We need an AC servo motor with a built-in holding brake and encoder for machine builders who drive axes directly from our 220 V drive. It's 2 kW at 2000 rpm: 9.55 N m all day, 28.65 N m in short bursts, and up to 3000 rpm. The drive gives 11 A continuous and 33 A for a few seconds. With the power off the brake has to hold rated torque, and it must release on 24 V that can sag by 10 %. The drive reads a 20-bit incremental serial encoder on 5 V. Plan on 20,000 a year.

It bolts to machines that already exist, so the front is fixed: 130 mm square flange, four M8 bolts on a 145 mm circle, 110 h7 pilot 6 mm high, 22 h6 shaft reaching 55 mm from the flange, with 47 mm usable, an 8 x 7 key and an M6 thread in the tip. Existing cables plug into MS3102 receptacles, inserts 20-18 for power and 20-29 for the encoder, both on top. Behind the flange you have 240 mm, inside the 130 mm square apart from the nameplate and the connectors with their mounts, which may reach 125 mm above the shaft's axis. Keep it under 11.5 kg so one fitter can hold it. Belts pull 490 N sideways at the middle of the usable shaft, and couplings push 98 N along it. There's coolant about, so IP65. Air gets to 40 C; on a 400 x 400 x 20 mm aluminium plate the frame should stay below 95 C at rated load.

We're a motor works. The volume carries proper tooling, but assembly hands are scarce, so nothing that needs shimming or fitting by feel. A service man should be able to change the encoder without pulling the shaft.

**Design reasoning**

## What the shaft and the drive ask

Distances below run back from the flange face.

- **Side load.** The 490 N acts 31.5 mm in front of the flange. With bearing centres at 11 and 169 mm, the front bearing carries 490 x 200.5 / 158 = 622 N and the rear one 132 N.
- **Torque per amp.** The drive's limits ask for 9.55 / 11 = 0.87 N m/A, both continuous and at peak. Saturation makes the peak the harder case.
- **Power off.** The brake must hold 9.55 N m with worn linings and poor friction, then release at 21.6 V with a hot coil.

## Fitting it all into 240 mm

From the front come seal, front bearing, wound stack (34 to 104 mm), connection board, brake, rear bearing and encoder. The cover ends at 216 mm.

| Choice | Taken | Alternative | Why it loses |
|---|---|---|---|
| Stack length | 70 mm | 60 mm | With the same turns the peak is 29.4 x 60/70 = 25.2 N m, too little; more turns run hotter and saturate sooner |
| Stator | Closed ring, needle wound | Twelve segments | Segments could raise copper fill from 37 % to perhaps 50 %, but add twelve joints to a bore that needs a 0.7 mm air gap |
| Housing | Extrusion | Die casting | Draft of 1.2 degrees over 137 mm takes 2.9 mm a side, and the thinnest walls are about 3 mm |
| Brake position | Ahead of the rear bearing | Behind it | It needs another sealed bell, and the bearing span drops by 33 mm, raising the front load to 657 N |

## Torque from 33 A

The stator has twelve teeth and the rotor ten poles. Each tooth carries 47 turns of 1.06 mm wire. I estimate 33 V a phase at 1000 rpm with magnets at 100 C, so torque at 11 A is 3 x 33 x 11 / 104.7 = 10.4 N m. At 33 A I expect 29.4 N m after saturation, only 3 % above the target, and iron losses take 56 / 209 = 0.3 N m of that at 2000 rpm. At 3000 rpm the back-EMF between lines is 3 x 33 x 1.73 = 171 V, inside 220 V before the winding's own voltage drop, which has yet to be worked out.

Twelve slots and ten poles cog every 6 degrees. The magnets therefore lie in two rows, 3 degrees apart, so the rows oppose each other. At 3000 rpm a 19.4 g magnet pulls outward with about 64 N. Over its 19 x 35 mm bond that is 0.1 MPa, and an aramid wrap backs up the glue.

## Getting the heat out

Copper loses about 3 x 10.4² x 0.18 x 1.4 = 82 W hot at rated torque plus iron drag, and I estimate 56 W in the stator iron. The open brake's coil adds 19 W, which makes 157 W. The housing is shrunk on the stack with 0.2 mm of interference. Aluminium outgrows steel by 122 x 11.4e-6 x 80 = 0.11 mm at 100 C, which leaves 0.09 mm. Potting joins the winding heads to the housing, and twenty grooves add outside surface.

## Shaft and bearings

The weakest plain section is the 21.4 mm undercut behind the output seat. Bending gives 12 MPa and peak torque 15 MPa in shear, together about 29 MPa before notch effects. C45 yields above 300 MPa. A notch factor of 3, which also covers the keyway, gives about 87 MPa against a fatigue limit of about 250 MPa.

The front bearing is a 6206. At 622 N and 3000 rpm its 19.5 kN rating gives (19,500/622)³ million turns, over 150,000 hours, so grease sets its life. A retainer holds its outer ring. The rear 6204 slides in its seat, because the frame outgrows the shaft by about 0.12 mm between bearings. A wave washer preloads the pair with about 115 N cold. The growth takes 0.12 mm of its 1 mm squeeze and leaves about 101 N, too close to the 98 N push to count on. With a weaker washer the retainer takes the push, and the shaft shifts by the bearing's play. An O-ring keeps the rear outer ring from creeping.

## A brake gap without shims

Six 100 N springs press the armature on a lined disc, and the disc on a fixed plate. The linings' mean radius is 31.25 mm:

- friction 0.35: 2 x 0.35 x 600 x 0.03125 = 13.1 N m;
- friction 0.28, worn by 0.1 mm: the springs fall to 584 N and hold 10.2 N m.

Ground spacers of 10.95 mm, less the 4.75 mm armature and 6 mm lined disc, leave a 0.2 mm gap. Nobody adjusts it, but the parts' thickness tolerances, still to be set, eat into the 0.1 mm left for wear. I estimate the hot coil's pull at 700 N at 21.6 V across a 0.3 mm gap.

## Pieces and tooling

At 20,000 a year, dies pay for the castings, sheets and mouldings. On the castings and the housing, cutting is kept for seats, joints, holes and threads.

| Pieces | Material | Process and what it asks |
|---|---|---|
| Housing | 6063-T6 | Extruded; constant section, seat and registers bored in one chucking |
| Front and rear shields, encoder cover, pedestal | A380 | Die-cast; draft, about 0.5 mm stock on machined faces |
| Stator and rotor sheets, 140 each | M400-50A | Stamped 0.5 mm; half-sheared pegs lock them |
| Tooth insulators | PBT-GF30 V0 | Injection moulded; one shape for both ends |
| Terminal pins | Copper | Cold-formed from wire, tinned |
| Connection board | FR4 | Four copper layers |
| Shaft | C45 | Turned; journals ground, seal track hardened |
| Balance rings | 5052-H32 | Stamped |
| Bearing retainer | C45 | Stamped, tapped |
| Brake body | S235 | Forged, turned, pole faces ground |
| Armature, brake plate | S235 | Stamped, ground flat |
| Brake disc | C45 | Stamped, square milled |
| Lining | Bakelite-type friction compound | Moulded on the disc, faced |
| Brake hub, spacers | Sintered steel | Pressed; hub bore broached, spacers ground |
| Brake springs | Spring steel | Coiled |
| Cover and pedestal gaskets | NBR | Die-cut |
| Lead guard | NBR | Moulded |
| Nameplate; shipping cap | PET; LDPE | Die-cut; injection moulded |

Bearings, magnets, shaft seal, encoder, connectors, plugs, keys, dowels and screws are bought.

## Keeping coolant out and wires safe

O-rings of 1.5 mm are squeezed to 1.2 mm on both shield spigots. Flat gaskets seal pedestal, cover and connectors. The shaft seal's sprung lip faces outward. Screw holes are blind, or closed by sealing screws, gaskets or the stack's back.

Three phase leads rise from the board through a rubber-lined window, run forward in the pedestal and turn up to the connector. The brake's two leads take the same window from a keyed plug. The earth lead has its own M4 screw on bare metal. Five encoder wires end in another keyed plug.

## Building and servicing

1. Wind the stator, shrink the housing on it and pot it.
2. Build the rotor on its shaft, then add front bearing and shield.
3. Lower the wound housing over the rotor on guide posts, against the magnets' pull.
4. Fit the brake hub. Build brake and rear bearing into the rear shield, and press this on through the bearing's inner ring.
5. Fit earth, pedestal and power connector, then encoder and cover.

Four cover screws expose the encoder. One M4 and three M3 screws free it; its replacement has to be aligned, and a way to do that by instrument has still to be worked out. Brake disc and lining are one spare. To reach them, the encoder comes off, the pedestal is lifted to unplug the brake, and the rear shield is pulled off with brake and bearing in it. That pull goes through the bearing's balls, so the bearing is renewed too.

## Check against the brief

| Target | Verdict |
|---|---|
| 9.55 N m at 2000 rpm, 11 A | To be tested; 10.4 N m estimated before iron losses |
| 28.65 N m at 33 A | To be tested; 29.4 N m estimated before iron losses, thin margin; the connector is rated 23 A, so its heating in the bursts needs testing too |
| 3000 rpm | To be tested; 171 V of back-EMF estimated |
| Brake holds 9.55 N m | To be tested; 10.2 N m worn, at friction 0.28, so the springs may be at most 6 % weak |
| Release at 21.6 V | To be tested; 700 N estimated |
| 490 N radial, 98 N axial | Met: 622 N at the front bearing, over 150,000 hours; about 87 of 250 MPa in the notched shaft; the retainer backs up the preload |
| Flange, shaft, cable and encoder interfaces | Met in size: holes on 145 mm, pilot 109.98 mm, shaft 21.99 mm, inserts 20-18 and 20-29; check pinouts against the drive's cables, and bolt heads as below |
| 240 mm long, 125 mm above axis | Met: 216 and 109.9 mm |
| 130 mm square | Met: flange and housing measure 130 mm |
| 11.5 kg | To be tested; specified at 9.2 kg, but my piece-by-piece estimate is 10.1 kg, so the specified figure must be corrected |
| IP65 | To be tested |
| Frame below 95 C | To be tested with the brake open; about 85 C estimated |
| 20,000 a year, no shimming | Not yet shown: no shims are drawn, but the brake's tolerances must be set; each encoder still has to be aligned, and not by feel |
| Encoder change | Met: the shaft stays in |

Four weak spots stay open. The shut brake lets the shaft rock about 0.9 degrees, mostly from the disc's play on its hub; unless the machine builders can live with that, the play must shrink. M8 cap heads clear the corner notches by about 0.25 mm, so washers don't fit; if existing machines use washers or hex heads, the notches must grow and the shield screws move. The needle's lanes cost copper; the heat test must show that 37 % fill is enough. The winding has no temperature sensor, so overload protection rests with the drive; its trip must be matched to the winding's heating, or a sensor added.

design.py (build123d, millimetres) builds the pieces and their assembly, and ends with product, the parts list, where each made piece names the folder of its shop programs. Its other words: bodies: what moves as one, the first standing still; joins: how the copies of a body hold; joints: a tree, each at 0 in the pose drawn; after: joints that move first; holds_by: the pair that keeps a setting, or hand, or load; loose: taken away before the rest moves; flexible: thin and springy; stops: copies that meet at the end of a range; springs: their two ends; cables: drawn only; order: each copy with the way it comes from, and how far; show: about six seconds of the product at work; stands: false if it is held, hung or bolted down; mounted: what a wall, door or bench holds; in_place: wound, tied or threaded where it sits; yearly: how many are made in a year; spec: the ratings, loads, sizes and flows of such a product; drives: what moves each axis; tools: tool points with their payload. Part 1 of 2:

FILE: design.py
"""AC servo motor, 2 kW at 2000 rpm, 130 mm flange, with holding brake and encoder.

Pieces on the motor's axis are drawn with z running back from the flange face and y up.
Pieces that stand on its top are drawn with z up and y running back.
"""

from functools import cache
from math import atan2, cos, degrees, hypot, radians, sin, sqrt, tan

from build123d import *


# ---- Mounting face: 130 square, PCD 145, pilot 110 h7, shaft 22 h6 with a DIN 6885 key 8 x 7
FRAME, FRAME_R, FLANGE_T, FLANGE_CHAMFER, EDGE_R = 130, 13, 11.5, 0.4, 1
HALF = FRAME / 2
BOLT_CIRCLE, BOLT_HOLE, BOLT_HOLE_DRAFT = 145, 9, 0.3
PILOT_D, PILOT_H = 110, 6
FACE_RINGS = (50, 43, 34, 29)  # radii at which the pilot's face steps down twice and up twice
FACE_STEP = 1
SHAFT_D, SHAFT_OUT, SHAFT_USABLE = 22, 55, 47
KEY_W, KEY_H, KEY_DEPTH, KEY_SLOT = 8, 7, 4, 36
KEYWAY_W = KEY_W - 0.04  # 8 P9

# ---- Stations along the axis
HOUSING_FRONT, HOUSING_REAR, PLATE_REAR, BELL_REAR, LENGTH = 17, 154, 162, 174, 216
POWER_AT, SIGNAL_AT = 102, 195

# ---- Die castings
STOCK, DRAFT = 0.5, 1.2
LEAN = tan(radians(DRAFT))

# ---- Housing
NOTCH, NOTCH_BEVEL, LUG_R = 44.5, 4, 4
GROOVE_OUT, GROOVE_W, GROOVE_PITCH = 36, 4, 5.4
GROOVE_DEPTHS = (3.5, 6, 4.3)  # from the corner inward
GROOVES = (3, 2, 3, 2)  # each way from the middle of the side, top, side and bottom
RAW_BORE, STATOR_SEAT, REGISTER, REGISTER_L = 120.5, 122, 123, 7
TIE_R, TIE_ANGLES = 68, (34, 124, 214, 304)
TIE_SINK_D, TIE_SINK, TIE_THREAD, TIE_DRILLED = 12, 7, 14, 17
DOWEL_D, DOWEL_L, DOWEL_IN, DOWEL_SOCKET, DOWEL_R, DOWEL_ANGLE = 4, 12, 8, 4.5, 67.7, 55.5  # 1.5 d from notch, groove and register
DOWEL_PRESS, DOWEL_CLEAR, DOWEL_SLOT = DOWEL_D - 0.02, DOWEL_D + 0.2, 3
LUG_POCKET_W, LUG_POCKET_FLOOR = DOWEL_CLEAR - 0.4, 2.5
WINDOW_W, WINDOW_FROM, WINDOW_TO, WINDOW_R = 18, 121, 139, 3.5  # way for the leads
LAND_DEPTH, LAND_MARGIN, LAND_R = 0.2, 0.6, 3.1  # bare metal under the pedestal and the earth lug
LAND = HALF - LAND_DEPTH
EARTH_AT = (13, 91)  # over the stack, whose back closes the hole against the resin

# ---- Shields
SPIGOT_D, SPIGOT_L, SPIGOT_BORE = REGISTER - 0.08, 5.5, 117.5
CORD, ORING_BORE, ORING_ROOT, ORING_W, ORING_FROM = 1.5, 119, 120.6, 2, 1.7
SEAL_BORE, SEAL_D, SEAL_W = 28, 45, 7
SEAL_AT = 0.3 - PILOT_H
FRONT_BEARING, FRONT_BEARING_AT = (30, 62, 16), 3  # 6206
REAR_BEARING, REAR_BEARING_AT = (20, 47, 14), 162  # 6204
SHOULDER_BORE, SHOULDER_RELIEF = 55, 0.6  # the shoulder bears on the outer ring alone
REAR_SEAT_D = REAR_BEARING[1] + 0.01  # H6, sliding
CREEP_RING_BORE, CREEP_RING_ROOT, CREEP_RING_AT = 46.5, 49.5, 167  # an O-ring in the seat keeps the outer ring from creeping
RETAINER_AT = FRONT_BEARING_AT + FRONT_BEARING[2]
RETAINER_R, RETAINER_ANGLES, RETAINER_SINK_D, RETAINER_SEAT = 39, (90, 210, 330), 6, 2
RETAINER_T, RETAINER_BORE, RETAINER_FLAT, RETAINER_TIP_R = 3, 54, 37, 29
RETAINER_FACE = RETAINER_AT - 0.15  # the outer ring stands proud of this face, so the retainer draws on it
WAVE_ROOM, LIP_BORE = 1.5, 38
BELL_R, BELL_BORE, BELL_FLOOR = 50, 88.6, 166
ENCODER_AT, ENCODER_R, ENCODER_ANGLES = 180.5, 27, (30, 150, 270)
ENCODER_PAD_H = 1  # the encoder's spring plate touches its three pads only
COVER_PILOT, COVER_PLAY = 63, 0.16

# ---- Encoder cover
GASKET_T, GASKET_FITTED, GASKET_R, GASKET_SEAT_R = 1, 0.8, 47.6, 48  # the rim outside the seat bears on the rear shield
COVER_AT = BELL_REAR + GASKET_FITTED
COVER_FLANGE_T, COVER_SCREW_R, COVER_SCREW_ANGLES = 4.2, 42, (45, 135, 225, 315)
BARREL_R, COVER_WALL, BLOCK_W, BLOCK_TOP, BLOCK_ROOF = 35, 3, 41, 47, 5
FIN_R, FIN_T, FIN_FIRST, FIN_PITCH, FINS = 38.5, 2.8, 132, 12, 24

# ---- Pedestal, connectors (MS3102, shell size 20: 1 1/4-18 UNEF), nameplate and cap
FOOT_W, FOOT_T, TOWER_W, TOWER_H, TOWER_WALL, TOWER_ROOF = 53, 3.5, 41, 22.6, 3, 6
TAIL_W, TAIL_END, TAIL_H, TAIL_ROOF = 26, 47, 9.3, 2
FOOT_SCREWS = [(x, y) for x in (-22.5, 22.5) for y in (-11, 11)]
TAIL_SCREW = (0, 43)
TAIL_ROOM_W, TAIL_ROOM_END = 20, WINDOW_TO + 1 - POWER_AT
FOOT_GASKET_T, FOOT_RECESS, FOOT_RAIL, TAIL_PAD = 1.5, 1.2, 21.5, (6, 42)  # the bare rails and pads earth the pedestal to the land
GUARD_WALL, GUARD_NECK = 1, 5.3
SOCKET_FLANGE, SOCKET_FLANGE_T, SOCKET_PITCH, SOCKET_THREAD, SOCKET_H = 38.1, 3.2, 29.4, 31.75, 18.5
SOCKET_BACK_D, SOCKET_BACK, SOCKET_HOLE, CUP_END = 28, 8, 29, 11
SOCKET_TAPPED, SOCKET_DRILLED, SOCKET_BOSS = 7, 8, 10  # blind, so that no water follows the screws
SOCKET_SCREWS = [(x * SOCKET_PITCH / 2, y * SOCKET_PITCH / 2) for x in (-1, 1) for y in (-1, 1)]
PHASE_PITCH = 6.5
PLATE_W, PLATE_L, PLATE_T, PLATE_AT = 52, 28, 0.2, 64
CAP_RIM_D, CAP_RIM_AT, CAP_NECK_AT, CAP_WALL, CAP_RIDGE = 41, -6.6, -12.5, 1, 18.2
CAP_BLEND, CAP_GATE_D, CAP_DIMPLE_D, CAP_DIMPLE = 1.2, 1.2, 2.6, 0.2
CAP_GRIP = 0.4  # on the diameter, at the tip

# ---- Stator: a closed ring of 12 teeth, needle wound
# With the magnets at 100 C: 33 V a phase at 1000 rpm, 10.4 N m at 11 A, 29.4 N m at 33 A with the iron's saturation. 0.18 ohm a phase cold.
STACK_AT, STACK_L, SHEET = 34, 70, 0.5
STACK_END = STACK_AT + STACK_L
SHRINK = 0.2  # on the diameter; 0.09 of it is left at 100 C
STATOR_D, STATOR_BORE = STATOR_SEAT + SHRINK, 74
TEETH, FIRST_TOOTH, TOOTH_W, SLOT_FRONT, SLOT_BACK = 12, 105, 10.5, 38.5, 53.5
NEEDLE_LANE = 3.5  # the slot's mouth, and the way left between two coils for a needle of 2.6
HALF_PITCH = 180 / TEETH
TOOTH_ANGLES = [FIRST_TOOTH + 360 / TEETH * k for k in range(TEETH)]
STACK_NOTCH, STACK_NOTCH_R, NOTCH_ANGLES = 9, 61, TOOTH_ANGLES[:-1]  # the last tooth's back is plain: it lies under the earth screw
INTERLOCK_D, INTERLOCK_H, STATOR_INTERLOCK_R = 2, 0.3, 46
LINER_T, LINER_R, LINER_APEX_R = 0.25, 0.3, 3
INSULATOR_D, INSULATOR_T, SADDLE_H, CHEEK_T, CHEEK_H, BOSS_H, TONGUE_W, TONGUE_L = 119.2, 2.5, 3.5, 2, 10.5, 7, 3.6, 3
WIRE, TURNS = 1.06, 47  # copper fills 37 % of the slot
PIN_D, PIN_L, PIN_LEAD, PIN_FOOT, PIN_R = 1.2, 11, 0.2, 3, 56.5
PIN_ANGLE = 90 / TEETH
BOARD_AT, BOARD_T, BOARD_D, BOARD_BORE = STACK_END + CHEEK_H, 1.6, 119, 76
PIN_HOLE, LEAD_HOLE, LEAD_Y = 1.5, 2.1, 49.5
POTTING_BORE, POTTING_END, POWER_LEAD_D = 75, BOARD_AT + BOARD_T + 2.5, 2.4

# ---- Rotor: 10 poles in two rows, air gap 0.7
POLES, ROW_OFFSET = 10, 3
CORE_BORE, CORE_FLAT, CORE_RIB, CORE_HOLE, CORE_HOLE_R, ROTOR_INTERLOCK_R = 36, 31.5, 0.8, 9, 24.5, 28
TAB_W, TAB_H = 6, 2.5
MAGNET_W, MAGNET_T, MAGNET_EDGE, ROTOR_D = 19, 4.5, 2.6, 72.6
RING_T, RING_D, RING_HOLE = 3, 70, 5
COLLAR_D, HUB_SHOULDER_D, HUB_BORE = 39, 29, 25
STUB_SHOULDER_D, STUB_D, STUB_AT, SHAFT_END = 16, 10, 182, 194

# ---- Brake: 24 V, 19 W
# Six springs of 100 N hold 13 N m at the lining's friction of 0.35, and 10.5 N m at 0.28. At 120 C and 21.6 V the coil pulls 700 N across a gap worn to 0.3.
BRAKE_SEAT, BRAKE_L, BRAKE_D, BRAKE_BORE, BRAKE_GAP = 161.5, 19, 90, 36, 0.2
COIL_IN, COIL_OUT, COIL_DEPTH, COIL_PLAY = 26, 35, 13, 0.2
LEAD_SLOT_W, LEAD_SLOT_DEPTH, BRAKE_SOCKET_Y, BRAKE_SOCKET_OUT, BRAKE_PIN_PITCH = 8, 8, 50, 3, 2.5
BRAKE_R, BRAKE_SCREW_ANGLES, SPRING_ANGLES = 40, (30, 150, 270), (70, 110, 190, 230, 310, 350)
BRAKE_DOWEL_D, BRAKE_DOWEL_L, BRAKE_DOWEL_IN, BRAKE_DOWEL_ANGLE = 4, 10, 6, 90
BRAKE_DOWEL_PRESS, BRAKE_DOWEL_CLEAR = BRAKE_DOWEL_D - 0.02, BRAKE_DOWEL_D + 0.3
SPRING_D, SPRING_WIRE, SPRING_COILS, SPRING_FREE, POCKET_D, POCKET_DEPTH = 7, 1.3, 6, 17, 7.3, 13
ARMATURE_T, LINING_T, DISC_T, BRAKE_PLATE_T = 4.75, 2, 2, 2.8
LINING_D, LINING_BORE, DISC_D, DISC_HOLE, DISC_HOLE_R, DISC_HOLES = 71, 54, 68, 3, 30, 12
BRAKE_PLATE_BORE, BRAKE_PLATE_D, SPACER_D, SPACER_BORE, GUIDE_PLAY = 50, 92, 8, 4.3, 0.1
HUB_W, HUB_R, HUB_L, HUB_AT, HUB_KEY_L, HUB_PLAY, HUB_LEAD = 36, 6, 18, 118.5, 16, 0.15, 0.8
CLIP_T, CLIP_ROOT = 1.2, 23.9
BRAKE_AT = BRAKE_SEAT - BRAKE_L
ARMATURE_AT = BRAKE_AT - BRAKE_GAP - ARMATURE_T
DISC_AT = ARMATURE_AT - LINING_T - DISC_T
SPACER_AT = DISC_AT - LINING_T
BRAKE_PLATE_AT = SPACER_AT - BRAKE_PLATE_T
SPRING_FITTED = POCKET_DEPTH + BRAKE_GAP

# ---- Encoder
ENCODER_D, ENCODER_NECK_D, ENCODER_L, ENCODER_HUB_L, PLUG_AT = 46, 36, 25, 18, 195
ARM_T, ARM_W, ARM_SWEEP = 0.3, 2.5, 80

# ---- Undercut at a shoulder that something seats against
RELIEF_W, RELIEF_DEPTH = 2, 0.3

# ---- Metric threads: pitch, clearance hole, and ISO 4762 head diameter and key
PITCH = {3: 0.5, 4: 0.7, 6: 1}
CLEAR = {3: 3.4, 4: 4.5, 6: 6.6}
CAP_HEAD = {3: (5.5, 2.5), 4: (7, 3), 6: (10, 5)}

UP = (Align.CENTER, Align.CENTER, Align.MIN)
DOWN = (Align.CENTER, Align.CENTER, Align.MAX)
CUT = Mode.SUBTRACT


def polar(r, angle):
    return r * cos(radians(angle)), r * sin(radians(angle))


def turned(points, angle):
    """Outline points (x, y, corner radius if any), turned about the origin."""
    c, s = cos(radians(angle)), sin(radians(angle))
    return [(x * c - y * s, x * s + y * c, *r) for x, y, *r in points]


def mirrored(points):
    """A whole outline from its half below the x axis."""
    return [*points, *((x, -y, *r) for x, y, *r in reversed(points))]


def both_sides(points):
    """A whole outline from its half right of the y axis."""
    return [*points, *((-x, y, *r) for x, y, *r in reversed(points))]


def outline(points, plane=Plane.XY):
    """A sketch through points (x, y) or (x, y, corner radius)."""
    if sum(a[0] * b[1] - a[1] * b[0] for a, b in zip(points, [*points[1:], points[0]])) < 0:
        points = points[::-1]
    with BuildSketch() as sketch:
        Polygon(*(p[:2] for p in points), align=None)
        for radius in {p[2] for p in points if len(p) > 2}:
            corners = [Vector(p[:2]) for p in points if p[2:] == (radius,)]
            fillet([v for v in sketch.vertices() if any((Vector(v) - c).length < 1e-4 for c in corners)], radius)
    return plane * sketch.sketch


def section(points):
    """A half section (radius, z) to revolve about z."""
    return outline(points, Plane.XZ)


def ring(bore, outside, z0, z1):
    return section([(bore / 2, z0), (outside / 2, z0), (outside / 2, z1), (bore / 2, z1)])


def at(r, angles, z=0):
    return [(*polar(r, a), z) for a in angles]


def point_length(d):
    """Length of a carbide drill's 140 degree point."""
    return d / 2 * tan(radians(20))


@cache
def blind_hole(d, depth, drilled=None):
    """A hole down from z = 0, ending in the drill's point; with `drilled`, tapped to `depth`."""
    core, floor = (d - PITCH[d], drilled) if drilled else (d, depth)
    step = [(core / 2, -depth), (core / 2, -floor)] if drilled else []
    with BuildPart() as hole:
        revolve(section([(0, 0), (d / 2, 0), (d / 2, -depth), *step, (0, -floor - point_length(core))]), Axis.Z)
    return hole.part


def body_points():
    """The square with a notch at each corner for a mounting bolt and its key."""
    corner = [(HALF, NOTCH, LUG_R), (NOTCH + NOTCH_BEVEL, NOTCH, 2), (NOTCH, NOTCH + NOTCH_BEVEL, 2), (NOTCH, HALF, LUG_R)]
    return [turned(corner, 90 * k) for k in range(4)]


def housing_points():
    """The extruded section: the body with its cooling grooves."""
    points = []
    for k, (count, corner) in enumerate(zip(GROOVES, body_points())):
        side = []
        for n in range(count):
            y, floor = -GROOVE_OUT + n * GROOVE_PITCH, HALF - GROOVE_DEPTHS[n]
            side += [(HALF, y, 0.4), (floor, y, 0.8), (floor, y + GROOVE_W, 0.8), (HALF, y + GROOVE_W, 0.4)]
        points += turned(mirrored(side), 90 * k) + corner
    return points


def raw_spigot(face, way):
    """A shield's spigot as it is cast."""
    r = REGISTER / 2
    steps = [(0, 0), (r + 2, 0), (r + 2, STOCK), (r + 0.6, STOCK, 0.8), (r + 0.3, SPIGOT_L), (0, SPIGOT_L)]
    return section([(x, face + way * z, *radius) for x, z, *radius in steps])


def spigot_cut(face, way):
    """What is turned off a shield's joint face and spigot: the O-ring groove and a lead-in stay."""
    r, root = SPIGOT_D / 2, ORING_ROOT / 2
    steps = [(r, 0), (r, ORING_FROM), (root, ORING_FROM), (root, ORING_FROM + ORING_W), (r, ORING_FROM + ORING_W),
             (r, SPIGOT_L - 0.8), (r - 0.4, SPIGOT_L), (r - 0.4, SPIGOT_L + 1), (100, SPIGOT_L + 1), (100, 0)]
    return section([(x, face + way * z) for x, z in steps])


# ======================================================================= Frame


def dowel_slot():
    """The slot that takes the dowel in the front shield; it stands upright, with the dowel in its middle."""
    with BuildSketch() as slot:
        with Locations(polar(DOWEL_R, DOWEL_ANGLE)):
            SlotCenterToCenter(DOWEL_SLOT, DOWEL_CLEAR, rotation=90)
    return slot.sketch


def lug_pockets():
    """Three pockets in the joint face core out a corner of the front shield; the dowel's is narrow where its slot is milled."""
    (x, y), w = polar(DOWEL_R, DOWEL_ANGLE), LUG_POCKET_W / 2
    with BuildPart() as pockets:
        with BuildSketch(Plane.XY.offset(HOUSING_FRONT + STOCK)):
            add(outline([(x - w, y - 5, 1.5), (x + w, y - 5, 1.5), (x + w, y + 1.5, 1.5), (x + 2 * w, y + 3.5, 1.5), (x + 2 * w, y + 6, 1.5), (x - w, y + 6, 1.5)]))
            add(outline([(15, 63, 1.5), (34, 63, 1.5), (34, 53.5, 1.5)]))
            add(outline([(63, 15, 1.5), (63, 30, 1.5), (55.5, 30, 1.5)]))
        extrude(amount=LUG_POCKET_FLOOR - HOUSING_FRONT - STOCK, taper=1.5)
        fillet(pockets.edges().group_by(Axis.Z)[0], 0.8)
    return pockets.part


@cache
def front_shield_casting():
    body = [p for corner in body_points() for p in corner]
    r, top, inner, front = PILOT_D / 2 + STOCK, HOUSING_FRONT + SPIGOT_L, SPIGOT_BORE / 2, -PILOT_H
    a, b, c, d = FACE_RINGS
    step1, step2, bore = front + FACE_STEP, front + 2 * FACE_STEP, FRONT_BEARING[1] / 2 - STOCK
    with BuildPart() as casting:
        with BuildSketch(Plane.XY.offset(-STOCK)):
            RectangleRounded(FRAME, FRAME, FRAME_R)
        extrude(amount=FLANGE_T + STOCK, taper=DRAFT)
        fillet(casting.faces().sort_by(Axis.Z)[-1].edges(), EDGE_R)
        extrude(outline(body, Plane.XY.offset(-STOCK)), HOUSING_FRONT + 2 * STOCK, taper=DRAFT)
        # pilot with its stepped face, and the spigot
        revolve(section([(0, front), (d - 0.4, front, 0.8), (d + 0.4, step1, 0.8), (c - 0.4, step1, 0.8), (c + 0.4, step2, 0.8),
                         (b - 0.4, step2, 0.8), (b + 0.4, step1, 0.8), (a - 0.4, step1, 0.8), (a + 0.4, front, 0.8),
                         (r - 0.2, front), (r + 0.1, -STOCK, 0.8), (r + 2, -STOCK), (r + 2, 0), (0, 0)]), Axis.Z)
        revolve(raw_spigot(HOUSING_FRONT, 1), Axis.Z)
        # the room behind the web, round the bearing boss
        revolve(section([(0, RETAINER_AT + STOCK), (35, RETAINER_AT + STOCK), (35.8, 0, 1.5), (46, 0, 3), (51, 3, 3),
                         (inner - 0.2, 3, 1), (inner + 0.2, top), (0, top)]), Axis.Z, mode=CUT)
        for angle in RETAINER_ANGLES:
            boss = mirrored([(32, -4.8), (RETAINER_R + 4.8, -4.8, 4.6)])
            extrude(outline(turned(boss, angle), Plane.XY.offset(-STOCK)), RETAINER_AT + 2 * STOCK, taper=2.2)
        for angle in range(30, 360, 60):
            extrude(outline(turned(mirrored([(34, -2.1), (inner + 1, -2.1)]), angle), Plane.XY.offset(-STOCK)), 14, taper=3)
        # cored bores and holes
        revolve(section([(0, front), (SEAL_D / 2 - STOCK + 0.2, front), (SEAL_D / 2 - STOCK - 0.2, SEAL_AT + SEAL_W - 0.3, 0.8),
                         (20.1, SEAL_AT + SEAL_W - 0.3), (20, FRONT_BEARING_AT + STOCK), (bore - 0.3, FRONT_BEARING_AT + STOCK, 0.8),
                         (bore + 0.3, top), (0, top)]), Axis.Z, mode=CUT)
        with PolarLocations(BOLT_CIRCLE / 2, 4, 45), Locations((0, 0, -STOCK)):  # cored from the face, so the narrow end lies under the bolt's head
            Cone(BOLT_HOLE / 2 + BOLT_HOLE_DRAFT, BOLT_HOLE / 2, FLANGE_T + STOCK, align=UP, mode=CUT)
        with Locations(*at(TIE_R, TIE_ANGLES, -STOCK)):
            Cone(TIE_SINK_D / 2 - 0.3, TIE_SINK_D / 2 - 0.7, TIE_SINK, align=UP, mode=CUT)
        with Locations(*at(TIE_R, TIE_ANGLES, TIE_SINK - STOCK)):
            Cone(2.4, 3, HOUSING_FRONT - TIE_SINK + 2 * STOCK, align=UP, mode=CUT)
        with Locations(*at(RETAINER_R, RETAINER_ANGLES, RETAINER_SEAT - STOCK)):
            Cone(RETAINER_SINK_D / 2 - 0.2, RETAINER_SINK_D / 2 - 0.7, RETAINER_SEAT + PILOT_H, align=DOWN, mode=CUT)
        with PolarLocations(0, 4):
            add(lug_pockets(), mode=CUT)
    return casting.part


def front_shield_bore():
    """Face for the retainer, bearing seat, shoulder and its relief, as (radius, z)."""
    seat, shoulder, relief = FRONT_BEARING[1] / 2, SHOULDER_BORE / 2, FRONT_BEARING_AT - SHOULDER_RELIEF
    return [(RETAINER_R + 6, RETAINER_AT + 1), (RETAINER_R + 6, RETAINER_FACE), (seat + 0.5, RETAINER_FACE), (seat, RETAINER_FACE - 0.5),
            (seat, FRONT_BEARING_AT), (shoulder, FRONT_BEARING_AT), (shoulder - 2, relief), (SEAL_D / 2 - 3.5, relief)]


def make_front_shield():
    r, seal, floor = PILOT_D / 2 - 0.01, SEAL_D / 2, SEAL_AT + SEAL_W
    with BuildPart() as shield:
        add(front_shield_casting())
        # flange face and pilot 110 h7
        revolve(section([(r - 1, -PILOT_H - 0.5), (r, 0.5 - PILOT_H), (r, 0), (100, 0), (100, -PILOT_H - 0.5)]), Axis.Z, mode=CUT)
        flange = shield.faces().filter_by_position(Axis.Z, -0.01, 0.01).sort_by(SortBy.AREA)[-1]
        chamfer(flange.outer_wire().edges(), FLANGE_CHAMFER)
        revolve(spigot_cut(HOUSING_FRONT, 1), Axis.Z, mode=CUT)
        # seal seat, bearing seat and the face for the retainer
        revolve(section([(0, -PILOT_H), (seal + 0.4, -PILOT_H), (seal, 0.7 - PILOT_H), (seal, floor), (0, floor)]), Axis.Z, mode=CUT)
        revolve(section([(0, RETAINER_AT + 1), *front_shield_bore(), (0, FRONT_BEARING_AT - SHOULDER_RELIEF)]), Axis.Z, mode=CUT)
        with Locations(*at(TIE_R, TIE_ANGLES, TIE_SINK)):
            Hole(CLEAR[6] / 2)
            Cylinder(TIE_SINK_D / 2, TIE_SINK, align=DOWN, mode=CUT)
        with Locations(*at(RETAINER_R, RETAINER_ANGLES, RETAINER_SEAT)):
            Hole(CLEAR[3] / 2)
            Cylinder(RETAINER_SINK_D / 2, RETAINER_SEAT + PILOT_H, align=DOWN, mode=CUT)
        extrude(Plane.XY.offset(HOUSING_FRONT) * dowel_slot(), -DOWEL_SOCKET, mode=CUT)
    return shield.part


def housing_bore():
    """The bore as (radius, z): front register, stator seat up to its shoulder, rear register."""
    wide, seat, raw = REGISTER / 2, STATOR_SEAT / 2, RAW_BORE / 2
    return [(wide + 0.4, HOUSING_FRONT), (wide, HOUSING_FRONT + 0.8), (wide, STACK_AT - 2), (seat, STACK_AT - 1), (seat, STACK_END), (raw, STACK_END),
            (raw, HOUSING_REAR - REGISTER_L), (wide, HOUSING_REAR - REGISTER_L), (wide, HOUSING_REAR - 0.8), (wide + 0.4, HOUSING_REAR)]


FOOT_THREAD, FOOT_DRILLED = 5.2, 6.4


def land_patches():
    """The land as width, from and to: under the foot it runs out into the grooves, and it goes on under the tail."""
    end, tail_end = TOWER_W / 2 + 0.3 + LAND_MARGIN, TAIL_END + 0.6 + LAND_MARGIN
    return [(FOOT_W + 2 * LAND_R + 2 * LAND_MARGIN, POWER_AT - end, POWER_AT + end), (TAIL_W + 1.2 + 2 * LAND_MARGIN, POWER_AT, POWER_AT + tail_end)]


def make_housing():
    with BuildPart() as housing:
        extrude(outline(housing_points(), Plane.XY.offset(HOUSING_FRONT)), HOUSING_REAR - HOUSING_FRONT)
        revolve(section([(0, HOUSING_FRONT), *housing_bore(), (0, HOUSING_REAR)]), Axis.Z, mode=CUT)
        for z, flip in ((HOUSING_FRONT, 180), (HOUSING_REAR, 0)):
            with Locations(*at(TIE_R, TIE_ANGLES, z)):
                add(blind_hole(6, TIE_THREAD, TIE_DRILLED), rotation=(flip, 0, 0), mode=CUT)
            with Locations(*at(DOWEL_R, [DOWEL_ANGLE], z)):
                add(blind_hole(DOWEL_PRESS, DOWEL_IN + 0.7), rotation=(flip, 0, 0), mode=CUT)
        # top face: the land, the leads' window, the pedestal's threads and the earth thread
        with BuildSketch(Plane.XZ.offset(-HALF)):
            for width, z0, z1 in land_patches():
                with Locations((0, (z0 + z1) / 2)):
                    RectangleRounded(width, z1 - z0, LAND_R)
        extrude(amount=LAND_DEPTH, mode=CUT)
        with BuildSketch(Plane.XZ.offset(-HALF)):
            with Locations((0, (WINDOW_FROM + WINDOW_TO) / 2)):
                RectangleRounded(WINDOW_W, WINDOW_TO - WINDOW_FROM, WINDOW_R)
            with Locations((TAIL_SCREW[0], POWER_AT + TAIL_SCREW[1])):
                Circle(3 / 2)
            with Locations(EARTH_AT):
                Circle(4 / 2)
        extrude(amount=10, mode=CUT)
        with Locations(*((x, LAND, POWER_AT + y) for x, y in FOOT_SCREWS)):
            add(blind_hole(3, FOOT_THREAD, FOOT_DRILLED), rotation=(-90, 0, 0), mode=CUT)
    return housing.part


WEB_FRONT = PLATE_REAR - 4
LIP_AT = REAR_BEARING_AT + REAR_BEARING[2] + WAVE_ROOM
COVER_THREAD, COVER_DRILLED, ENCODER_THREAD, ENCODER_DRILLED = 8.2, 9.7, 6.5, 8


@cache
def rear_shield_casting():
    body = [p for corner in body_points() for p in corner]
    face, tip, inner, lip = HOUSING_REAR - STOCK, HOUSING_REAR - SPIGOT_L, SPIGOT_BORE / 2, ENCODER_AT - ENCODER_PAD_H
    bell, boss, recess, bore = BELL_REAR + STOCK, ENCODER_AT + STOCK, BRAKE_D / 2 - STOCK, REAR_BEARING[1] / 2 - STOCK
    with BuildPart() as casting:
        extrude(outline(body, Plane.XY.offset(face)), PLATE_REAR - face, taper=DRAFT)
        fillet(casting.faces().sort_by(Axis.Z)[-1].edges(), EDGE_R)
        revolve(raw_spigot(HOUSING_REAR, -1), Axis.Z)
        # brake bell and bearing boss
        revolve(section([(0, PLATE_REAR - 1), (BELL_R + 2, PLATE_REAR - 1), (BELL_R + 2, PLATE_REAR), (BELL_R + 0.3, PLATE_REAR, 0.8), (BELL_R, bell),
                         (BELL_BORE / 2 + 0.2, bell), (BELL_BORE / 2 - 0.3, BELL_FLOOR, 0.8), (28.2, BELL_FLOOR, 1.5), (27.5, lip), (0, lip)]), Axis.Z)
        with Locations(*at(COVER_SCREW_R, COVER_SCREW_ANGLES, BELL_FLOOR - 1)):
            Cone(4.7, 4.2, bell - BELL_FLOOR + 1, align=UP)
        with Locations(*at(ENCODER_R, ENCODER_ANGLES, BELL_FLOOR - 1)):
            Cone(5.6, 5, boss - BELL_FLOOR + 1, align=UP)
        # the room for the brake, and the cored bearing seat
        revolve(section([(0, tip), (inner + 0.3, tip), (inner - 0.3, WEB_FRONT, 1.5), (recess + 0.2, WEB_FRONT), (recess - 0.1, BRAKE_SEAT - STOCK, 0.8),
                         (bore + 0.3, BRAKE_SEAT - STOCK), (bore - 0.3, LIP_AT - STOCK, 0.8), (LIP_BORE / 2, LIP_AT - STOCK),
                         (LIP_BORE / 2 + 0.3, boss), (0, boss)]), Axis.Z, mode=CUT)
        with Locations(*at(TIE_R, TIE_ANGLES, face)):
            Cone(2.5, 3, PLATE_REAR - face, align=UP, mode=CUT)
    return casting.part


def rear_shield_bore():
    """Brake recess, brake seat and the sliding seat of the rear bearing, as (radius, z)."""
    recess, seat = BRAKE_D / 2, REAR_SEAT_D / 2
    return [(recess + 0.5, WEB_FRONT), (recess, WEB_FRONT + 0.5), (recess, BRAKE_SEAT), (seat + 0.4, BRAKE_SEAT), (seat, BRAKE_SEAT + 0.4), (seat, LIP_AT)]


def make_rear_shield():
    pilot, foot = (COVER_PILOT - COVER_PLAY) / 2, BELL_REAR
    with BuildPart() as shield:
        add(rear_shield_casting())
        revolve(spigot_cut(HOUSING_REAR, -1), Axis.Z, mode=CUT)
        revolve(section([(0, WEB_FRONT), *rear_shield_bore(), (0, LIP_AT)]), Axis.Z, mode=CUT)
        revolve(ring(REAR_BEARING[1], CREEP_RING_ROOT, CREEP_RING_AT, CREEP_RING_AT + ORING_W), Axis.Z, mode=CUT)
        # gasket face, pilot for the cover and pads for the encoder
        revolve(section([(0, ENCODER_AT), (pilot - 0.5, ENCODER_AT), (pilot, ENCODER_AT - 0.5), (pilot, foot), (BELL_R + 2, foot),
                         (BELL_R + 2, ENCODER_AT + 1), (0, ENCODER_AT + 1)]), Axis.Z, mode=CUT)
        with Locations(*at(TIE_R, TIE_ANGLES, PLATE_REAR)):
            Hole(CLEAR[6] / 2)
        with Locations(*at(BRAKE_R, BRAKE_SCREW_ANGLES, BELL_FLOOR)):
            Hole(CLEAR[4] / 2)
        with Locations(*at(BRAKE_R, [BRAKE_DOWEL_ANGLE], BELL_FLOOR)):
            Hole(BRAKE_DOWEL_CLEAR / 2)
        with Locations(*at(COVER_SCREW_R, COVER_SCREW_ANGLES, BELL_REAR)):
            add(blind_hole(4, COVER_THREAD, COVER_DRILLED), mode=CUT)
        with Locations(*at(ENCODER_R, ENCODER_ANGLES, ENCODER_AT)):
            add(blind_hole(3, ENCODER_THREAD, ENCODER_DRILLED), mode=CUT)
        with Locations(*at(DOWEL_R, [DOWEL_ANGLE], HOUSING_REAR)):
            add(blind_hole(DOWEL_CLEAR, DOWEL_SOCKET), rotation=(180, 0, 0), mode=CUT)
    return shield.part


def cover_core(sketch):
    """A drafted core from the cover's open face to its end wall."""
    face = BELL_REAR - STOCK
    with BuildPart() as core:
        extrude(Plane.XY.offset(face) * sketch, LENGTH - COVER_WALL - face, taper=DRAFT)
        fillet(core.faces().sort_by(Axis.Z)[-1].edges().filter_by(lambda e: e.bounding_box().max.Y > 5), 1)
    return core.part


@cache
def cover_room():
    """The space for the encoder and its connector; two shoulders under the roof take the connector's threads."""
    with BuildSketch() as barrel:
        Circle(COVER_PILOT / 2 - 0.3)
    with BuildPart() as room:
        add(cover_core(barrel.sketch))
        for half, roof in ((BLOCK_W / 2 - COVER_WALL, BLOCK_TOP - SOCKET_BOSS + 0.3), (SOCKET_PITCH / 2 - 3, BLOCK_TOP - BLOCK_ROOF)):
            add(cover_core(outline(both_sides([(half, 0), (half, roof, 3)]))))
    return room.part


@cache
def cover_port():
    """The cored opening under the connector."""
    with BuildPart() as port:
        with Locations(Location((0, BLOCK_TOP - 6.5, SIGNAL_AT), (-90, 0, 0))):
            Cone(SOCKET_HOLE / 2 - 0.8, SOCKET_HOLE / 2 - 0.2, 9.5, align=UP)
    return port.part


@cache
def cover_casting():
    face = BELL_REAR - STOCK
    base, tall = Plane.XY.offset(face), LENGTH - face
    top = BLOCK_TOP + 0.3 + tall * LEAN
    with BuildPart() as casting:
        with BuildSketch(base):
            Circle(BARREL_R)
        extrude(amount=tall, taper=DRAFT)
        extrude(outline([(-BLOCK_W / 2, 0), (BLOCK_W / 2, 0), (BLOCK_W / 2, top), (-BLOCK_W / 2, top)], base), tall, taper=DRAFT)
        fillet(casting.faces().sort_by(Axis.Z)[-1].edges().filter_by(lambda e: e.center().Y < BLOCK_TOP), 1)
        for k in range(FINS):
            fin = mirrored([(BARREL_R - 2.5, -FIN_T / 2 - 1.8), (BARREL_R - 0.25, -FIN_T / 2 - 1.8), (BARREL_R - 0.25, -FIN_T / 2, 0.8), (FIN_R, -FIN_T / 2)])
            extrude(outline(turned(fin, FIN_FIRST + k * FIN_PITCH), base), tall - 1.2, taper=1)
        with BuildSketch(base):
            Circle(BELL_R)
            with Locations((0, top - 0.2)):
                Rectangle(2 * BELL_R, 10, align=(Align.CENTER, Align.MIN), mode=CUT)
        extrude(amount=COVER_AT + COVER_FLANGE_T - face, taper=3)
        add([cover_room(), cover_port()], mode=CUT)
    return casting.part


def make_encoder_cover():
    r, end = COVER_PILOT / 2, ENCODER_AT + 1
    with BuildPart() as cover:
        add(cover_casting())
        split(bisect_by=Plane.XY.offset(BELL_REAR), keep=Keep.TOP)
        split(bisect_by=Plane.XZ.offset(-BLOCK_TOP), keep=Keep.TOP)
        revolve(section([(0, BELL_REAR), (GASKET_SEAT_R, BELL_REAR), (GASKET_SEAT_R, COVER_AT), (r + 0.4, COVER_AT), (r, COVER_AT + 0.4),
                         (r, end), (0, end)]), Axis.Z, mode=CUT)
        with Locations(*at(COVER_SCREW_R, COVER_SCREW_ANGLES, COVER_AT)):
            Cylinder(CLEAR[4] / 2, COVER_FLANGE_T, align=UP, mode=CUT)
        with Locations(Location((0, BLOCK_TOP, SIGNAL_AT), (-90, 0, 0))):
            Cylinder(SOCKET_HOLE / 2, SOCKET_BOSS + 1, align=DOWN, mode=CUT)
            with Locations(*SOCKET_SCREWS):
                add(blind_hole(3, SOCKET_TAPPED, SOCKET_DRILLED), mode=CUT)
    return cover.part


@cache
def pedestal_room():
    """The space for the leads under tower and tail, and the gasket's recess."""
    with BuildPart() as room:
        with BuildSketch(Plane.XY.offset(-STOCK)):
            RectangleRounded(TOWER_W - 2 * TOWER_WALL, TOWER_W - 2 * TOWER_WALL, 3)
        extrude(amount=TOWER_H - TOWER_ROOF + STOCK, taper=2.5)
        fillet(room.faces().sort_by(Axis.Z)[-1].edges(), 0.6)
        with Locations(*((x, y, TOWER_H - SOCKET_BOSS) for x, y in SOCKET_SCREWS)):
            Cone(3.4, 3.8, SOCKET_BOSS, align=UP, mode=CUT)
        x, y = TAIL_PAD
        recess = [(FOOT_RAIL, -TOWER_W / 2 - 3), (FOOT_RAIL, y), (x, y, 1), (x, TAIL_END + 3)]
        extrude(outline(both_sides(recess), Plane.XY.offset(-STOCK)), FOOT_RECESS + STOCK, taper=5)
        half = TAIL_ROOM_W / 2
        tail = [(-half, 0), (half, 0), (half, TAIL_ROOM_END, 3), (-half, TAIL_ROOM_END, 3)]
        extrude(outline(tail, Plane.XY.offset(-STOCK)), TAIL_H - TAIL_ROOF + STOCK, taper=4)
        with Locations((0, 0, TOWER_H - TOWER_ROOF)):
            Cone(SOCKET_HOLE / 2 - 0.2, SOCKET_HOLE / 2 - 0.6, TOWER_ROOF + STOCK, align=UP)
    return room.part


def foot_points():
    """The pedestal's footprint: foot and tail."""
    w, end, tail = FOOT_W / 2, TOWER_W / 2 + 0.3, TAIL_W / 2 + 0.6
    return both_sides([(w, -end, 3), (w, end, 3), (tail, end, 1.5), (tail, TAIL_END + 0.6, 3)])


@cache
def pedestal_casting():
    base = Plane.XY.offset(-STOCK)
    with BuildPart() as casting:
        with BuildSketch(base):
            RectangleRounded(TOWER_W, TOWER_W, 2.5)
        extrude(amount=TOWER_H + 2 * STOCK, taper=1.5)
        with BuildPart() as tail:
            half = TAIL_W / 2
            extrude(outline([(-half, 0), (half, 0), (half, TAIL_END, 3), (-half, TAIL_END, 3)], base), TAIL_H + STOCK, taper=2)
            fillet(tail.faces().sort_by(Axis.Z)[-1].edges().filter_by(lambda e: e.center().Y > 1), 2.5)
        # flutes and a bay let the key reach the screws
        with Locations(*((x, y, FOOT_T) for x, y in FOOT_SCREWS)):
            Cone(3.1, 4, TOWER_H, align=UP, mode=CUT)
        x, y = TAIL_SCREW
        bay = [(x - 3.6, y - 3.6, 3.5), (x + 3.6, y - 3.6, 3.5), (x + 3.6, y + 9), (x - 3.6, y + 9)]
        extrude(outline(bay, Plane.XY.offset(TAIL_H)), FOOT_T - TAIL_H, taper=4, mode=CUT)
        extrude(outline(foot_points(), base), FOOT_T + STOCK, taper=3)
        add(pedestal_room(), mode=CUT)
    return casting.part


def make_pedestal():
    with BuildPart() as pedestal:
        add(pedestal_casting())
        split(bisect_by=Plane.XY, keep=Keep.TOP)
        split(bisect_by=Plane.XY.offset(TOWER_H), keep=Keep.BOTTOM)
        with Locations(*FOOT_SCREWS, TAIL_SCREW):
            Cylinder(CLEAR[3] / 2, FOOT_T, align=UP, mode=CUT)
        with Locations((0, 0, TOWER_H)):
            Cylinder(SOCKET_HOLE / 2, TOWER_ROOF, align=DOWN, mode=CUT)
            with Locations(*SOCKET_SCREWS):
                add(blind_hole(3, SOCKET_TAPPED, SOCKET_DRILLED), mode=CUT)
    return pedestal.part


def pedestal_gasket_points():
    """The edge, which lies between the rails and closes round the tail's screw, and the window inside it."""
    w, end, tail, (x, y) = FOOT_RAIL - 0.8, TOWER_W / 2 + 0.3, TAIL_W / 2 + 0.6, TAIL_PAD
    edge = [(w, -end, 3), (w, end, 3), (tail, end, 1.5), (tail, y - 0.7, 2), (x - 0.7, y - 0.7, 1), (x - 0.7, TAIL_END + 0.7, 2)]
    room, lane = TOWER_W / 2 - TOWER_WALL, TAIL_ROOM_W / 2 + 0.2
    window = [(room, -room, 3), (room, room + 0.2, 2), (lane, room + 0.2, 1), (lane, TAIL_ROOM_END + 0.2, 3)]
    return both_sides(edge), both_sides(window)


def make_pedestal_gasket():
    edge, window = pedestal_gasket_points()
    with BuildPart() as gasket:
        extrude(outline(edge), FOOT_GASKET_T)
        extrude(outline(window), FOOT_GASKET_T, mode=CUT)
        with Locations(TAIL_SCREW):
            Hole(3.2 / 2)
    return gasket.part


def window_sketch(grow, z):
    """The housing's window, so much larger all round."""
    with BuildSketch(Plane.XY.offset(z)) as sketch:
        RectangleRounded(WINDOW_W + 2 * grow, WINDOW_TO - WINDOW_FROM + 2 * grow, WINDOW_R + grow)
    return sketch.sketch


def make_lead_guard():
    """Lines the housing's window: a flange on top, at z = 0, and a barb under the wall."""
    with BuildPart() as guard:
        extrude(window_sketch(0.8, 0), GUARD_WALL)
        extrude(window_sketch(0, 0), -GUARD_NECK)
        loft([window_sketch(0.5, -GUARD_NECK), window_sketch(-0.1, -GUARD_NECK - 1.2)])
        extrude(window_sketch(-GUARD_WALL, GUARD_WALL), -GUARD_NECK - 3, mode=CUT)
        fillet(guard.faces().sort_by(Axis.Z)[-1].inner_wires()[0].edges(), 0.8)
    return guard.part


def cover_gasket_window():
    """The gasket's inner edge: it runs round the inside of each screw."""
    r = BELL_BORE / 2
    quarter = [(*polar(r / cos(radians(17)), -17), r - 1), (*polar(r / cos(radians(17)), 17), r - 1), (*polar(r, 37), 1),
               (*polar(36.5, 38), 3), (*polar(36.5, 52), 3), (*polar(r, 53), 1)]
    return [p for k in range(4) for p in turned(quarter, 90 * k)]


def make_cover_gasket():
    with BuildPart() as gasket:
        Cylinder(GASKET_R, GASKET_T, align=UP)
        extrude(outline(cover_gasket_window()), GASKET_T, mode=CUT)
        with Locations(*at(COVER_SCREW_R, COVER_SCREW_ANGLES)):
            Hole(CLEAR[4] / 2)
    return gasket.part


def nameplate_points():
    return [(x * PLATE_W / 2, y * PLATE_L / 2, 1) for x, y in ((-1, -1), (1, -1), (1, 1), (-1, 1))]


def make_nameplate():
    with BuildPart() as plate:
        extrude(outline(nameplate_points()), PLATE_T)
    return plate.part


def retainer_points():
    return [(*polar(2 * RETAINER_FLAT, a), RETAINER_TIP_R) for a in RETAINER_ANGLES]


def make_bearing_retainer():
    with BuildPart() as retainer:
        extrude(outline(retainer_points()), RETAINER_T)
        Hole(RETAINER_BORE / 2)
        with Locations(*at(RETAINER_R, RETAINER_ANGLES)):
            Hole(3 / 2)
    return retainer.part


# ====================================================================== Stator


def slot_edge(x):
    """How far from a tooth's middle the needle's lane begins at x."""
    return x * tan(radians(HALF_PITCH)) - NEEDLE_LANE / 2 / cos(radians(HALF_PITCH))


def slot_wall(inset, corner_r, apex_r):
    """The wall of a slot that is centred on +x, from one edge of its mouth round to the other; inset moves it off the iron."""
    flank, front, back = TOOTH_W / 2 + inset, SLOT_FRONT + inset, SLOT_BACK - inset
    half = turned([(front, slot_edge(SLOT_FRONT)), (front, flank, corner_r), (back, flank, corner_r)], -HALF_PITCH)
    return [*half, (back / cos(radians(HALF_PITCH)), 0, apex_r), *mirrored(half)[len(half):]]


def slot_points():
    """One slot, open to the bore."""
    mouth = STATOR_BORE / 2 - 1.5
    return [(mouth, -NEEDLE_LANE / 2), *slot_wall(0, LINER_R + LINER_T, LINER_APEX_R + LINER_T), (mouth, NEEDLE_LANE / 2)]


SLOT_ANGLES = [a + HALF_PITCH for a in TOOTH_ANGLES]
STATOR_INTERLOCKS = at(STATOR_INTERLOCK_R, TOOTH_ANGLES[::2])


def make_stator_lamination():
    # The strip is bought with its insulating coat
    with BuildPart() as lamination:
        with BuildSketch():
            Circle(STATOR_D / 2)
            Circle(STATOR_BORE / 2, mode=CUT)
            add([outline(turned(slot_points(), a)) for a in SLOT_ANGLES], mode=CUT)
            with Locations(*at(STACK_NOTCH_R, NOTCH_ANGLES)):
                Circle(STACK_NOTCH / 2, mode=CUT)
        extrude(amount=SHEET)
        with Locations(*STATOR_INTERLOCKS):  # half-sheared pegs lock each sheet into the next
            Cylinder(INTERLOCK_D / 2, SHEET + INTERLOCK_H, align=UP)
            Cylinder(INTERLOCK_D / 2, INTERLOCK_H, align=UP, mode=CUT)
    return lamination.part


LINER_L = STACK_L + 2 * INSULATOR_T


def make_slot_liner():
    """One folded strip lines a whole slot, and stands out of the stack through both insulators."""
    with BuildPart() as liner:
        extrude(outline([*slot_wall(0, LINER_R + LINER_T, LINER_APEX_R + LINER_T), *slot_wall(LINER_T, LINER_R, LINER_APEX_R)[::-1]]), LINER_L)
    return liner.part


COIL_FRONT, COIL_BACK, COIL_FLANK, COIL_R = SLOT_FRONT + LINER_T, SLOT_BACK - LINER_T, TOOTH_W / 2 + LINER_T, 1
PIN_SPOTS = at(PIN_R, (-PIN_ANGLE, PIN_ANGLE))


@cache
def tooth_furniture():
    """What stands on the insulator over the tooth along +x: a saddle for the coil's end between two cheeks, and two bosses for the pins."""
    base, half, front, back = Plane.XY.offset(INSULATOR_T), TOOTH_W / 2, STATOR_BORE / 2, SLOT_BACK + CHEEK_T
    with BuildPart() as tooth:
        extrude(outline(mirrored([(front, 0.6 - slot_edge(SLOT_FRONT)), (SLOT_FRONT, 0.6 - slot_edge(SLOT_FRONT))]), base), CHEEK_H - INSULATOR_T, taper=0.6)
        extrude(outline(both_sides([(half, INSULATOR_T), (half, SADDLE_H, COIL_R - 0.1)]), Plane.YZ.offset(SLOT_FRONT - 0.5)), SLOT_BACK - SLOT_FRONT + 1)
        extrude(outline(mirrored([(SLOT_BACK, -slot_edge(COIL_BACK)), (back, -slot_edge(COIL_BACK))]), base), BOSS_H - INSULATOR_T, taper=1)
        extrude(outline(mirrored([(SLOT_BACK, -4.5), (back, -4.5)]), base), CHEEK_H - INSULATOR_T, taper=1)
        with Locations((0, 0, INSULATOR_T)), Locations(*PIN_SPOTS):
            Cone(2.2, 2.05, BOSS_H - INSULATOR_T, align=UP)
    return tooth.part


@cache
def make_tooth_insulator():
    """A ring that covers one end of the stack, with a tooth along +x; three tongues clock it in the stack's notches."""
    with BuildPart() as insulator:
        with BuildSketch():
            Circle(INSULATOR_D / 2)
            Circle(STATOR_BORE / 2, mode=CUT)
            add([outline(turned(slot_points(), a - FIRST_TOOTH)) for a in SLOT_ANGLES], mode=CUT)
        extrude(amount=INSULATOR_T)
        with BuildSketch():
            with PolarLocations(STACK_NOTCH_R, 3):
                Circle(STACK_NOTCH / 2 - 0.05)
                Rectangle(STACK_NOTCH, TONGUE_W, mode=Mode.INTERSECT)
            Circle(INSULATOR_D / 2 - 0.1, mode=Mode.INTERSECT)
        extrude(amount=-TONGUE_L)
        with PolarLocations(0, TEETH):
            add(tooth_furniture())
        with Locations((0, 0, PIN_FOOT)), PolarLocations(PIN_R, 2 * TEETH, PIN_ANGLE):
            Cylinder(PIN_D / 2 - 0.005, BOSS_H, align=UP, mode=CUT)
        with PolarLocations(STATOR_INTERLOCK_R, len(STATOR_INTERLOCKS)):  # room for the last sheet's pegs
            Cylinder(INTERLOCK_D / 2 + 0.5, INTERLOCK_H + 0.2, align=UP, mode=CUT)
    return insulator.part


@cache
def make_terminal_pin():
    with BuildPart() as pin:
        Cylinder(PIN_D / 2, PIN_L, align=UP)
        chamfer(pin.edges().filter_by(GeomType.CIRCLE), PIN_LEAD)
    return pin.part


@cache
def make_coil():
    """The winding of the tooth along +x, with both ends wrapped round their pins; z = 0 is the stack's middle. Its ends lie tighter than its sides."""
    core_l = STACK_L + 2 * SADDLE_H
    with BuildPart() as coil:
        for x in (COIL_FRONT, COIL_BACK):
            build = slot_edge(x) - COIL_FLANK
            with BuildSketch(Plane.YZ.offset(x)):
                RectangleRounded(2 * slot_edge(x), core_l + 1.8 * build, COIL_R + 0.8 * build)
        loft(ruled=True)
        with BuildSketch(Plane.YZ.offset(COIL_FRONT)):
            RectangleRounded(2 * COIL_FLANK, core_l, COIL_R)
        extrude(amount=COIL_BACK - COIL_FRONT, mode=CUT)
        with Locations((0, 0, STACK_L / 2 + BOSS_H)), Locations(*PIN_SPOTS):
            Box(5, WIRE, WIRE, align=(Align.MAX, Align.CENTER, Align.MIN))
            Cylinder(PIN_D / 2 + WIRE, 2 * WIRE, align=UP)
            Cylinder(PIN_D / 2, 2 * WIRE, align=UP, mode=CUT)
    return coil.part


PIN_ANGLES = [a + side * PIN_ANGLE for a in TOOTH_ANGLES for side in (1, -1)]  # start and end of each coil
LEAD_SPOTS = [(k * PHASE_PITCH, LEAD_Y) for k in (-1, 0, 1)]  # U, V, W


def make_connection_board():
    with BuildPart() as board:
        with BuildSketch():
            Circle(BOARD_D / 2)
            Circle(BOARD_BORE / 2, mode=CUT)
            with Locations(*at(PIN_R, PIN_ANGLES)):
                Circle(PIN_HOLE / 2, mode=CUT)
            with Locations(*LEAD_SPOTS):
                Circle(LEAD_HOLE / 2, mode=CUT)
        extrude(amount=BOARD_T)
    return board.part


INSULATORS = [Location((0, 0, STACK_AT), (0, 0, FIRST_TOOTH)) * Rot(180, 0, 0), Location((0, 0, STACK_END), (0, 0, FIRST_TOOTH))]
LINERS = [Location((0, 0, STACK_AT - INSULATOR_T), (0, 0, a)) for a in SLOT_ANGLES]
COILS = [Location((0, 0, STACK_AT + STACK_L / 2), (0, 0, a)) for a in TOOTH_ANGLES]
PINS = [Location(p) for p in at(PIN_R, PIN_ANGLES, STACK_END + PIN_FOOT)]

def make_potting():
    """Resin round both winding heads, joined through the needle's lanes. It buries the board and seals the slots' mouths."""
    # What creeps into the notches and between the turns is not drawn
    heads = [ring(POTTING_BORE, REGISTER, STACK_AT - CHEEK_H, STACK_AT - INSULATOR_T), ring(POTTING_BORE, RAW_BORE, STACK_END + INSULATOR_T, POTTING_END)]
    lane_end = (COIL_BACK - NEEDLE_LANE / 2 * sin(radians(HALF_PITCH))) / cos(radians(HALF_PITCH))
    with BuildPart() as tooth:
        for head in heads:
            revolve(Rot(0, 0, -HALF_PITCH) * head, Axis.Z, 2 * HALF_PITCH)
        revolve(ring(BOARD_BORE, BOARD_D, BOARD_AT, BOARD_AT + BOARD_T), Axis.Z, mode=CUT)
        with Locations((0, 0, STACK_END), Location((0, 0, STACK_AT), (180, 0, 0))):
            add(tooth_furniture(), mode=CUT)
            with Locations(((COIL_FRONT + COIL_BACK) / 2, 0)):  # no resin creeps between coil and saddle
                Box(SLOT_BACK - SLOT_FRONT + 1, 2 * COIL_FLANK + 0.8, SADDLE_H + 0.4, align=UP, mode=CUT)
        with Locations((0, 0, STACK_END + PIN_FOOT)), Locations(*PIN_SPOTS):
            Cylinder(PIN_D / 2, PIN_L, align=UP, mode=CUT)
        with Locations((0, 0, STACK_AT + STACK_L / 2)):
            add(make_coil(), mode=CUT)
    with BuildPart() as potting:
        with PolarLocations(0, TEETH, FIRST_TOOTH):
            add(list(tooth.solids().sort_by(SortBy.VOLUME)[-2:]))
        with Locations((0, 0, STACK_AT - INSULATOR_T)), PolarLocations(lane_end, TEETH, SLOT_ANGLES[0]):
            Box(lane_end - POTTING_BORE / 2, NEEDLE_LANE - 0.02, LINER_L, align=(Align.MAX, Align.CENTER, Align.MIN))
        with Locations(*((x, y, BOARD_AT) for x, y in LEAD_SPOTS)):
            Cylinder(POWER_LEAD_D / 2 + 0.1, POTTING_END - BOARD_AT, align=UP, mode=CUT)
    return potting.part


# ======================================================================= Rotor

SEAT_AT, SEAT_END = STACK_AT - RING_T, STACK_END + RING_T + 1
REAR_SEAT_END = REAR_BEARING_AT + REAR_BEARING[2] + 1
CLIP_AT = HUB_AT + HUB_L
TIP_THREAD, TIP_DRILLED, TIP_CENTRE = 20, 23, 7.6
STUB_THREAD, STUB_DRILLED, STUB_CENTRE = 9, 11.5, 5.2
HUB_KEY_AT = HUB_AT + HUB_L / 2
# Steps of the shaft: diameter, from, to, and the lead-in (radial, axial) at the end that a part slides over
FRONT_STEPS = {
    "output": (SHAFT_D - 0.01, -SHAFT_OUT, SHAFT_USABLE - SHAFT_OUT, (0.8, 0.8)),
    "seal": (SEAL_BORE, SHAFT_USABLE - SHAFT_OUT, FRONT_BEARING_AT - 1, (0.7, 1.2)),
    "front bearing": (FRONT_BEARING[0] + 0.01, FRONT_BEARING_AT - 1, RETAINER_AT, (1, 1)),
    "collar": (COLLAR_D, RETAINER_AT, SEAT_AT, (0.5, 0.5)),
}
REAR_STEPS = {
    "core": (CORE_BORE + 0.02, SEAT_AT, SEAT_END, (0.6, 1)),  # straight knurl; its crests stand 0.25 above this size
    "hub shoulder": (HUB_SHOULDER_D, SEAT_END, HUB_AT, (0.3, 0.3)),
    "hub": (HUB_BORE - 0.04, HUB_AT, REAR_BEARING_AT, (0.3, 0.6)),
    "rear bearing": (REAR_BEARING[0] + 0.01, REAR_BEARING_AT, REAR_SEAT_END, (0.6, 1)),
    "stub shoulder": (STUB_SHOULDER_D, REAR_SEAT_END, STUB_AT, (0.3, 0.3)),
    "stub": (STUB_D - 0.02, STUB_AT, SHAFT_END, (0.5, 0.5)),
}
GROUND = ("output", "seal", "front bearing", "rear bearing", "stub")


def shaft_half(steps, stock=0):
    """(radius, z) from one end of the shaft up to its collar, with grinding stock if asked."""
    points, way = [], 1 if steps is FRONT_STEPS else -1
    for name, (d, z0, z1, (radial, axial)) in list(steps.items())[::way]:
        over, (start, end) = stock * (name in GROUND), (z0, z1)[::way]
        r = d / 2 + over
        points += [(max(d / 2 - radial, points[-1][0] if points else 0), start), (r, start + way * axial * (1 + over / radial)), (r, end)]
    return [p for p, before in zip(points, [(0, 0), *points]) if hypot(p[0] - before[0], p[1] - before[1]) > 0.01]


def shaft_grooves():
    """Root diameter, from, to: an undercut at each shoulder that seats something, and the circlip's groove."""
    front = [(round(d) - 2 * RELIEF_DEPTH, z1 - RELIEF_W, z1) for d, z0, z1, _ in map(FRONT_STEPS.get, ("output", "front bearing"))]
    rear = [(round(d) - 2 * RELIEF_DEPTH, z0, z0 + RELIEF_W) for d, z0, z1, _ in map(REAR_STEPS.get, ("core", "hub", "rear bearing"))]
    return [*front, *rear, (CLIP_ROOT, CLIP_AT, CLIP_AT + CLIP_T + 0.1)]


def shaft_keyways():
    """Width, floor, and the centres of both round ends; all three face up."""
    return [(KEYWAY_W, SHAFT_D / 2 - KEY_DEPTH, -SHAFT_OUT - KEY_W, KEY_SLOT - SHAFT_OUT - KEY_W / 2),
            (TAB_W + 0.2, CORE_BORE / 2 - TAB_H - 0.3, STACK_AT, SEAT_END + TAB_W),
            (KEYWAY_W, HUB_BORE / 2 - KEY_DEPTH, HUB_KEY_AT - (HUB_KEY_L - KEY_W) / 2, HUB_KEY_AT + (HUB_KEY_L - KEY_W) / 2)]


def make_shaft():
    with BuildPart() as shaft:
        revolve(section([(0, -SHAFT_OUT), *shaft_half(FRONT_STEPS), *shaft_half(REAR_STEPS)[::-1], (0, SHAFT_END)]), Axis.Z)
        for root, z0, z1 in shaft_grooves():
            revolve(ring(root, root + 4, z0, z1), Axis.Z, mode=CUT)
        for width, floor, z0, z1 in shaft_keyways():
            with BuildSketch(Plane.XZ.offset(-floor)):
                with Locations((0, (z0 + z1) / 2)):
                    SlotCenterToCenter(z1 - z0, width, rotation=90)
            extrude(amount=-KEY_H, mode=CUT)
        with Locations((0, 0, -SHAFT_OUT)):
            add(blind_hole(6, TIP_THREAD, TIP_DRILLED), rotation=(180, 0, 0), mode=CUT)
            Cone(TIP_CENTRE / 2, 0, TIP_CENTRE / 2 * sqrt(3), align=UP, mode=CUT)
        with Locations((0, 0, SHAFT_END)):
            add(blind_hole(4, STUB_THREAD, STUB_DRILLED), mode=CUT)
            Cone(0, STUB_CENTRE / 2, STUB_CENTRE / 2 * sqrt(3), align=DOWN, mode=CUT)
    return shaft.part


POLE_ANGLES = [90 + ROW_OFFSET / 2 + 360 / POLES * k for k in range(POLES)]


def core_points():
    """Ten flats for the magnets, with a rib between each two."""
    bed = mirrored([(CORE_FLAT + CORE_RIB, -MAGNET_W / 2 - 0.15, 0.4), (CORE_FLAT, -MAGNET_W / 2 - 0.15, 0.2)])
    return [p for a in POLE_ANGLES for p in turned(bed, a)]


def tabbed_bore_points():
    """A round bore with one tab at the top, which is the core's key."""
    r, half = CORE_BORE / 2, TAB_W / 2
    start = 90 + degrees(atan2(half, sqrt(r * r - half * half)))
    step = (360 - 2 * (start - 90)) / 6
    arcs = [(*polar(r / cos(radians(step / 2)), start + step * (k + 0.5)), r - 0.02) for k in range(6)]
    return [polar(r, start), *arcs, polar(r, 180 - start), (half, r - TAB_H, 0.5), (-half, r - TAB_H, 0.5)]


ROTOR_INTERLOCKS = at(ROTOR_INTERLOCK_R, [a + 180 / POLES for a in POLE_ANGLES[::2]])
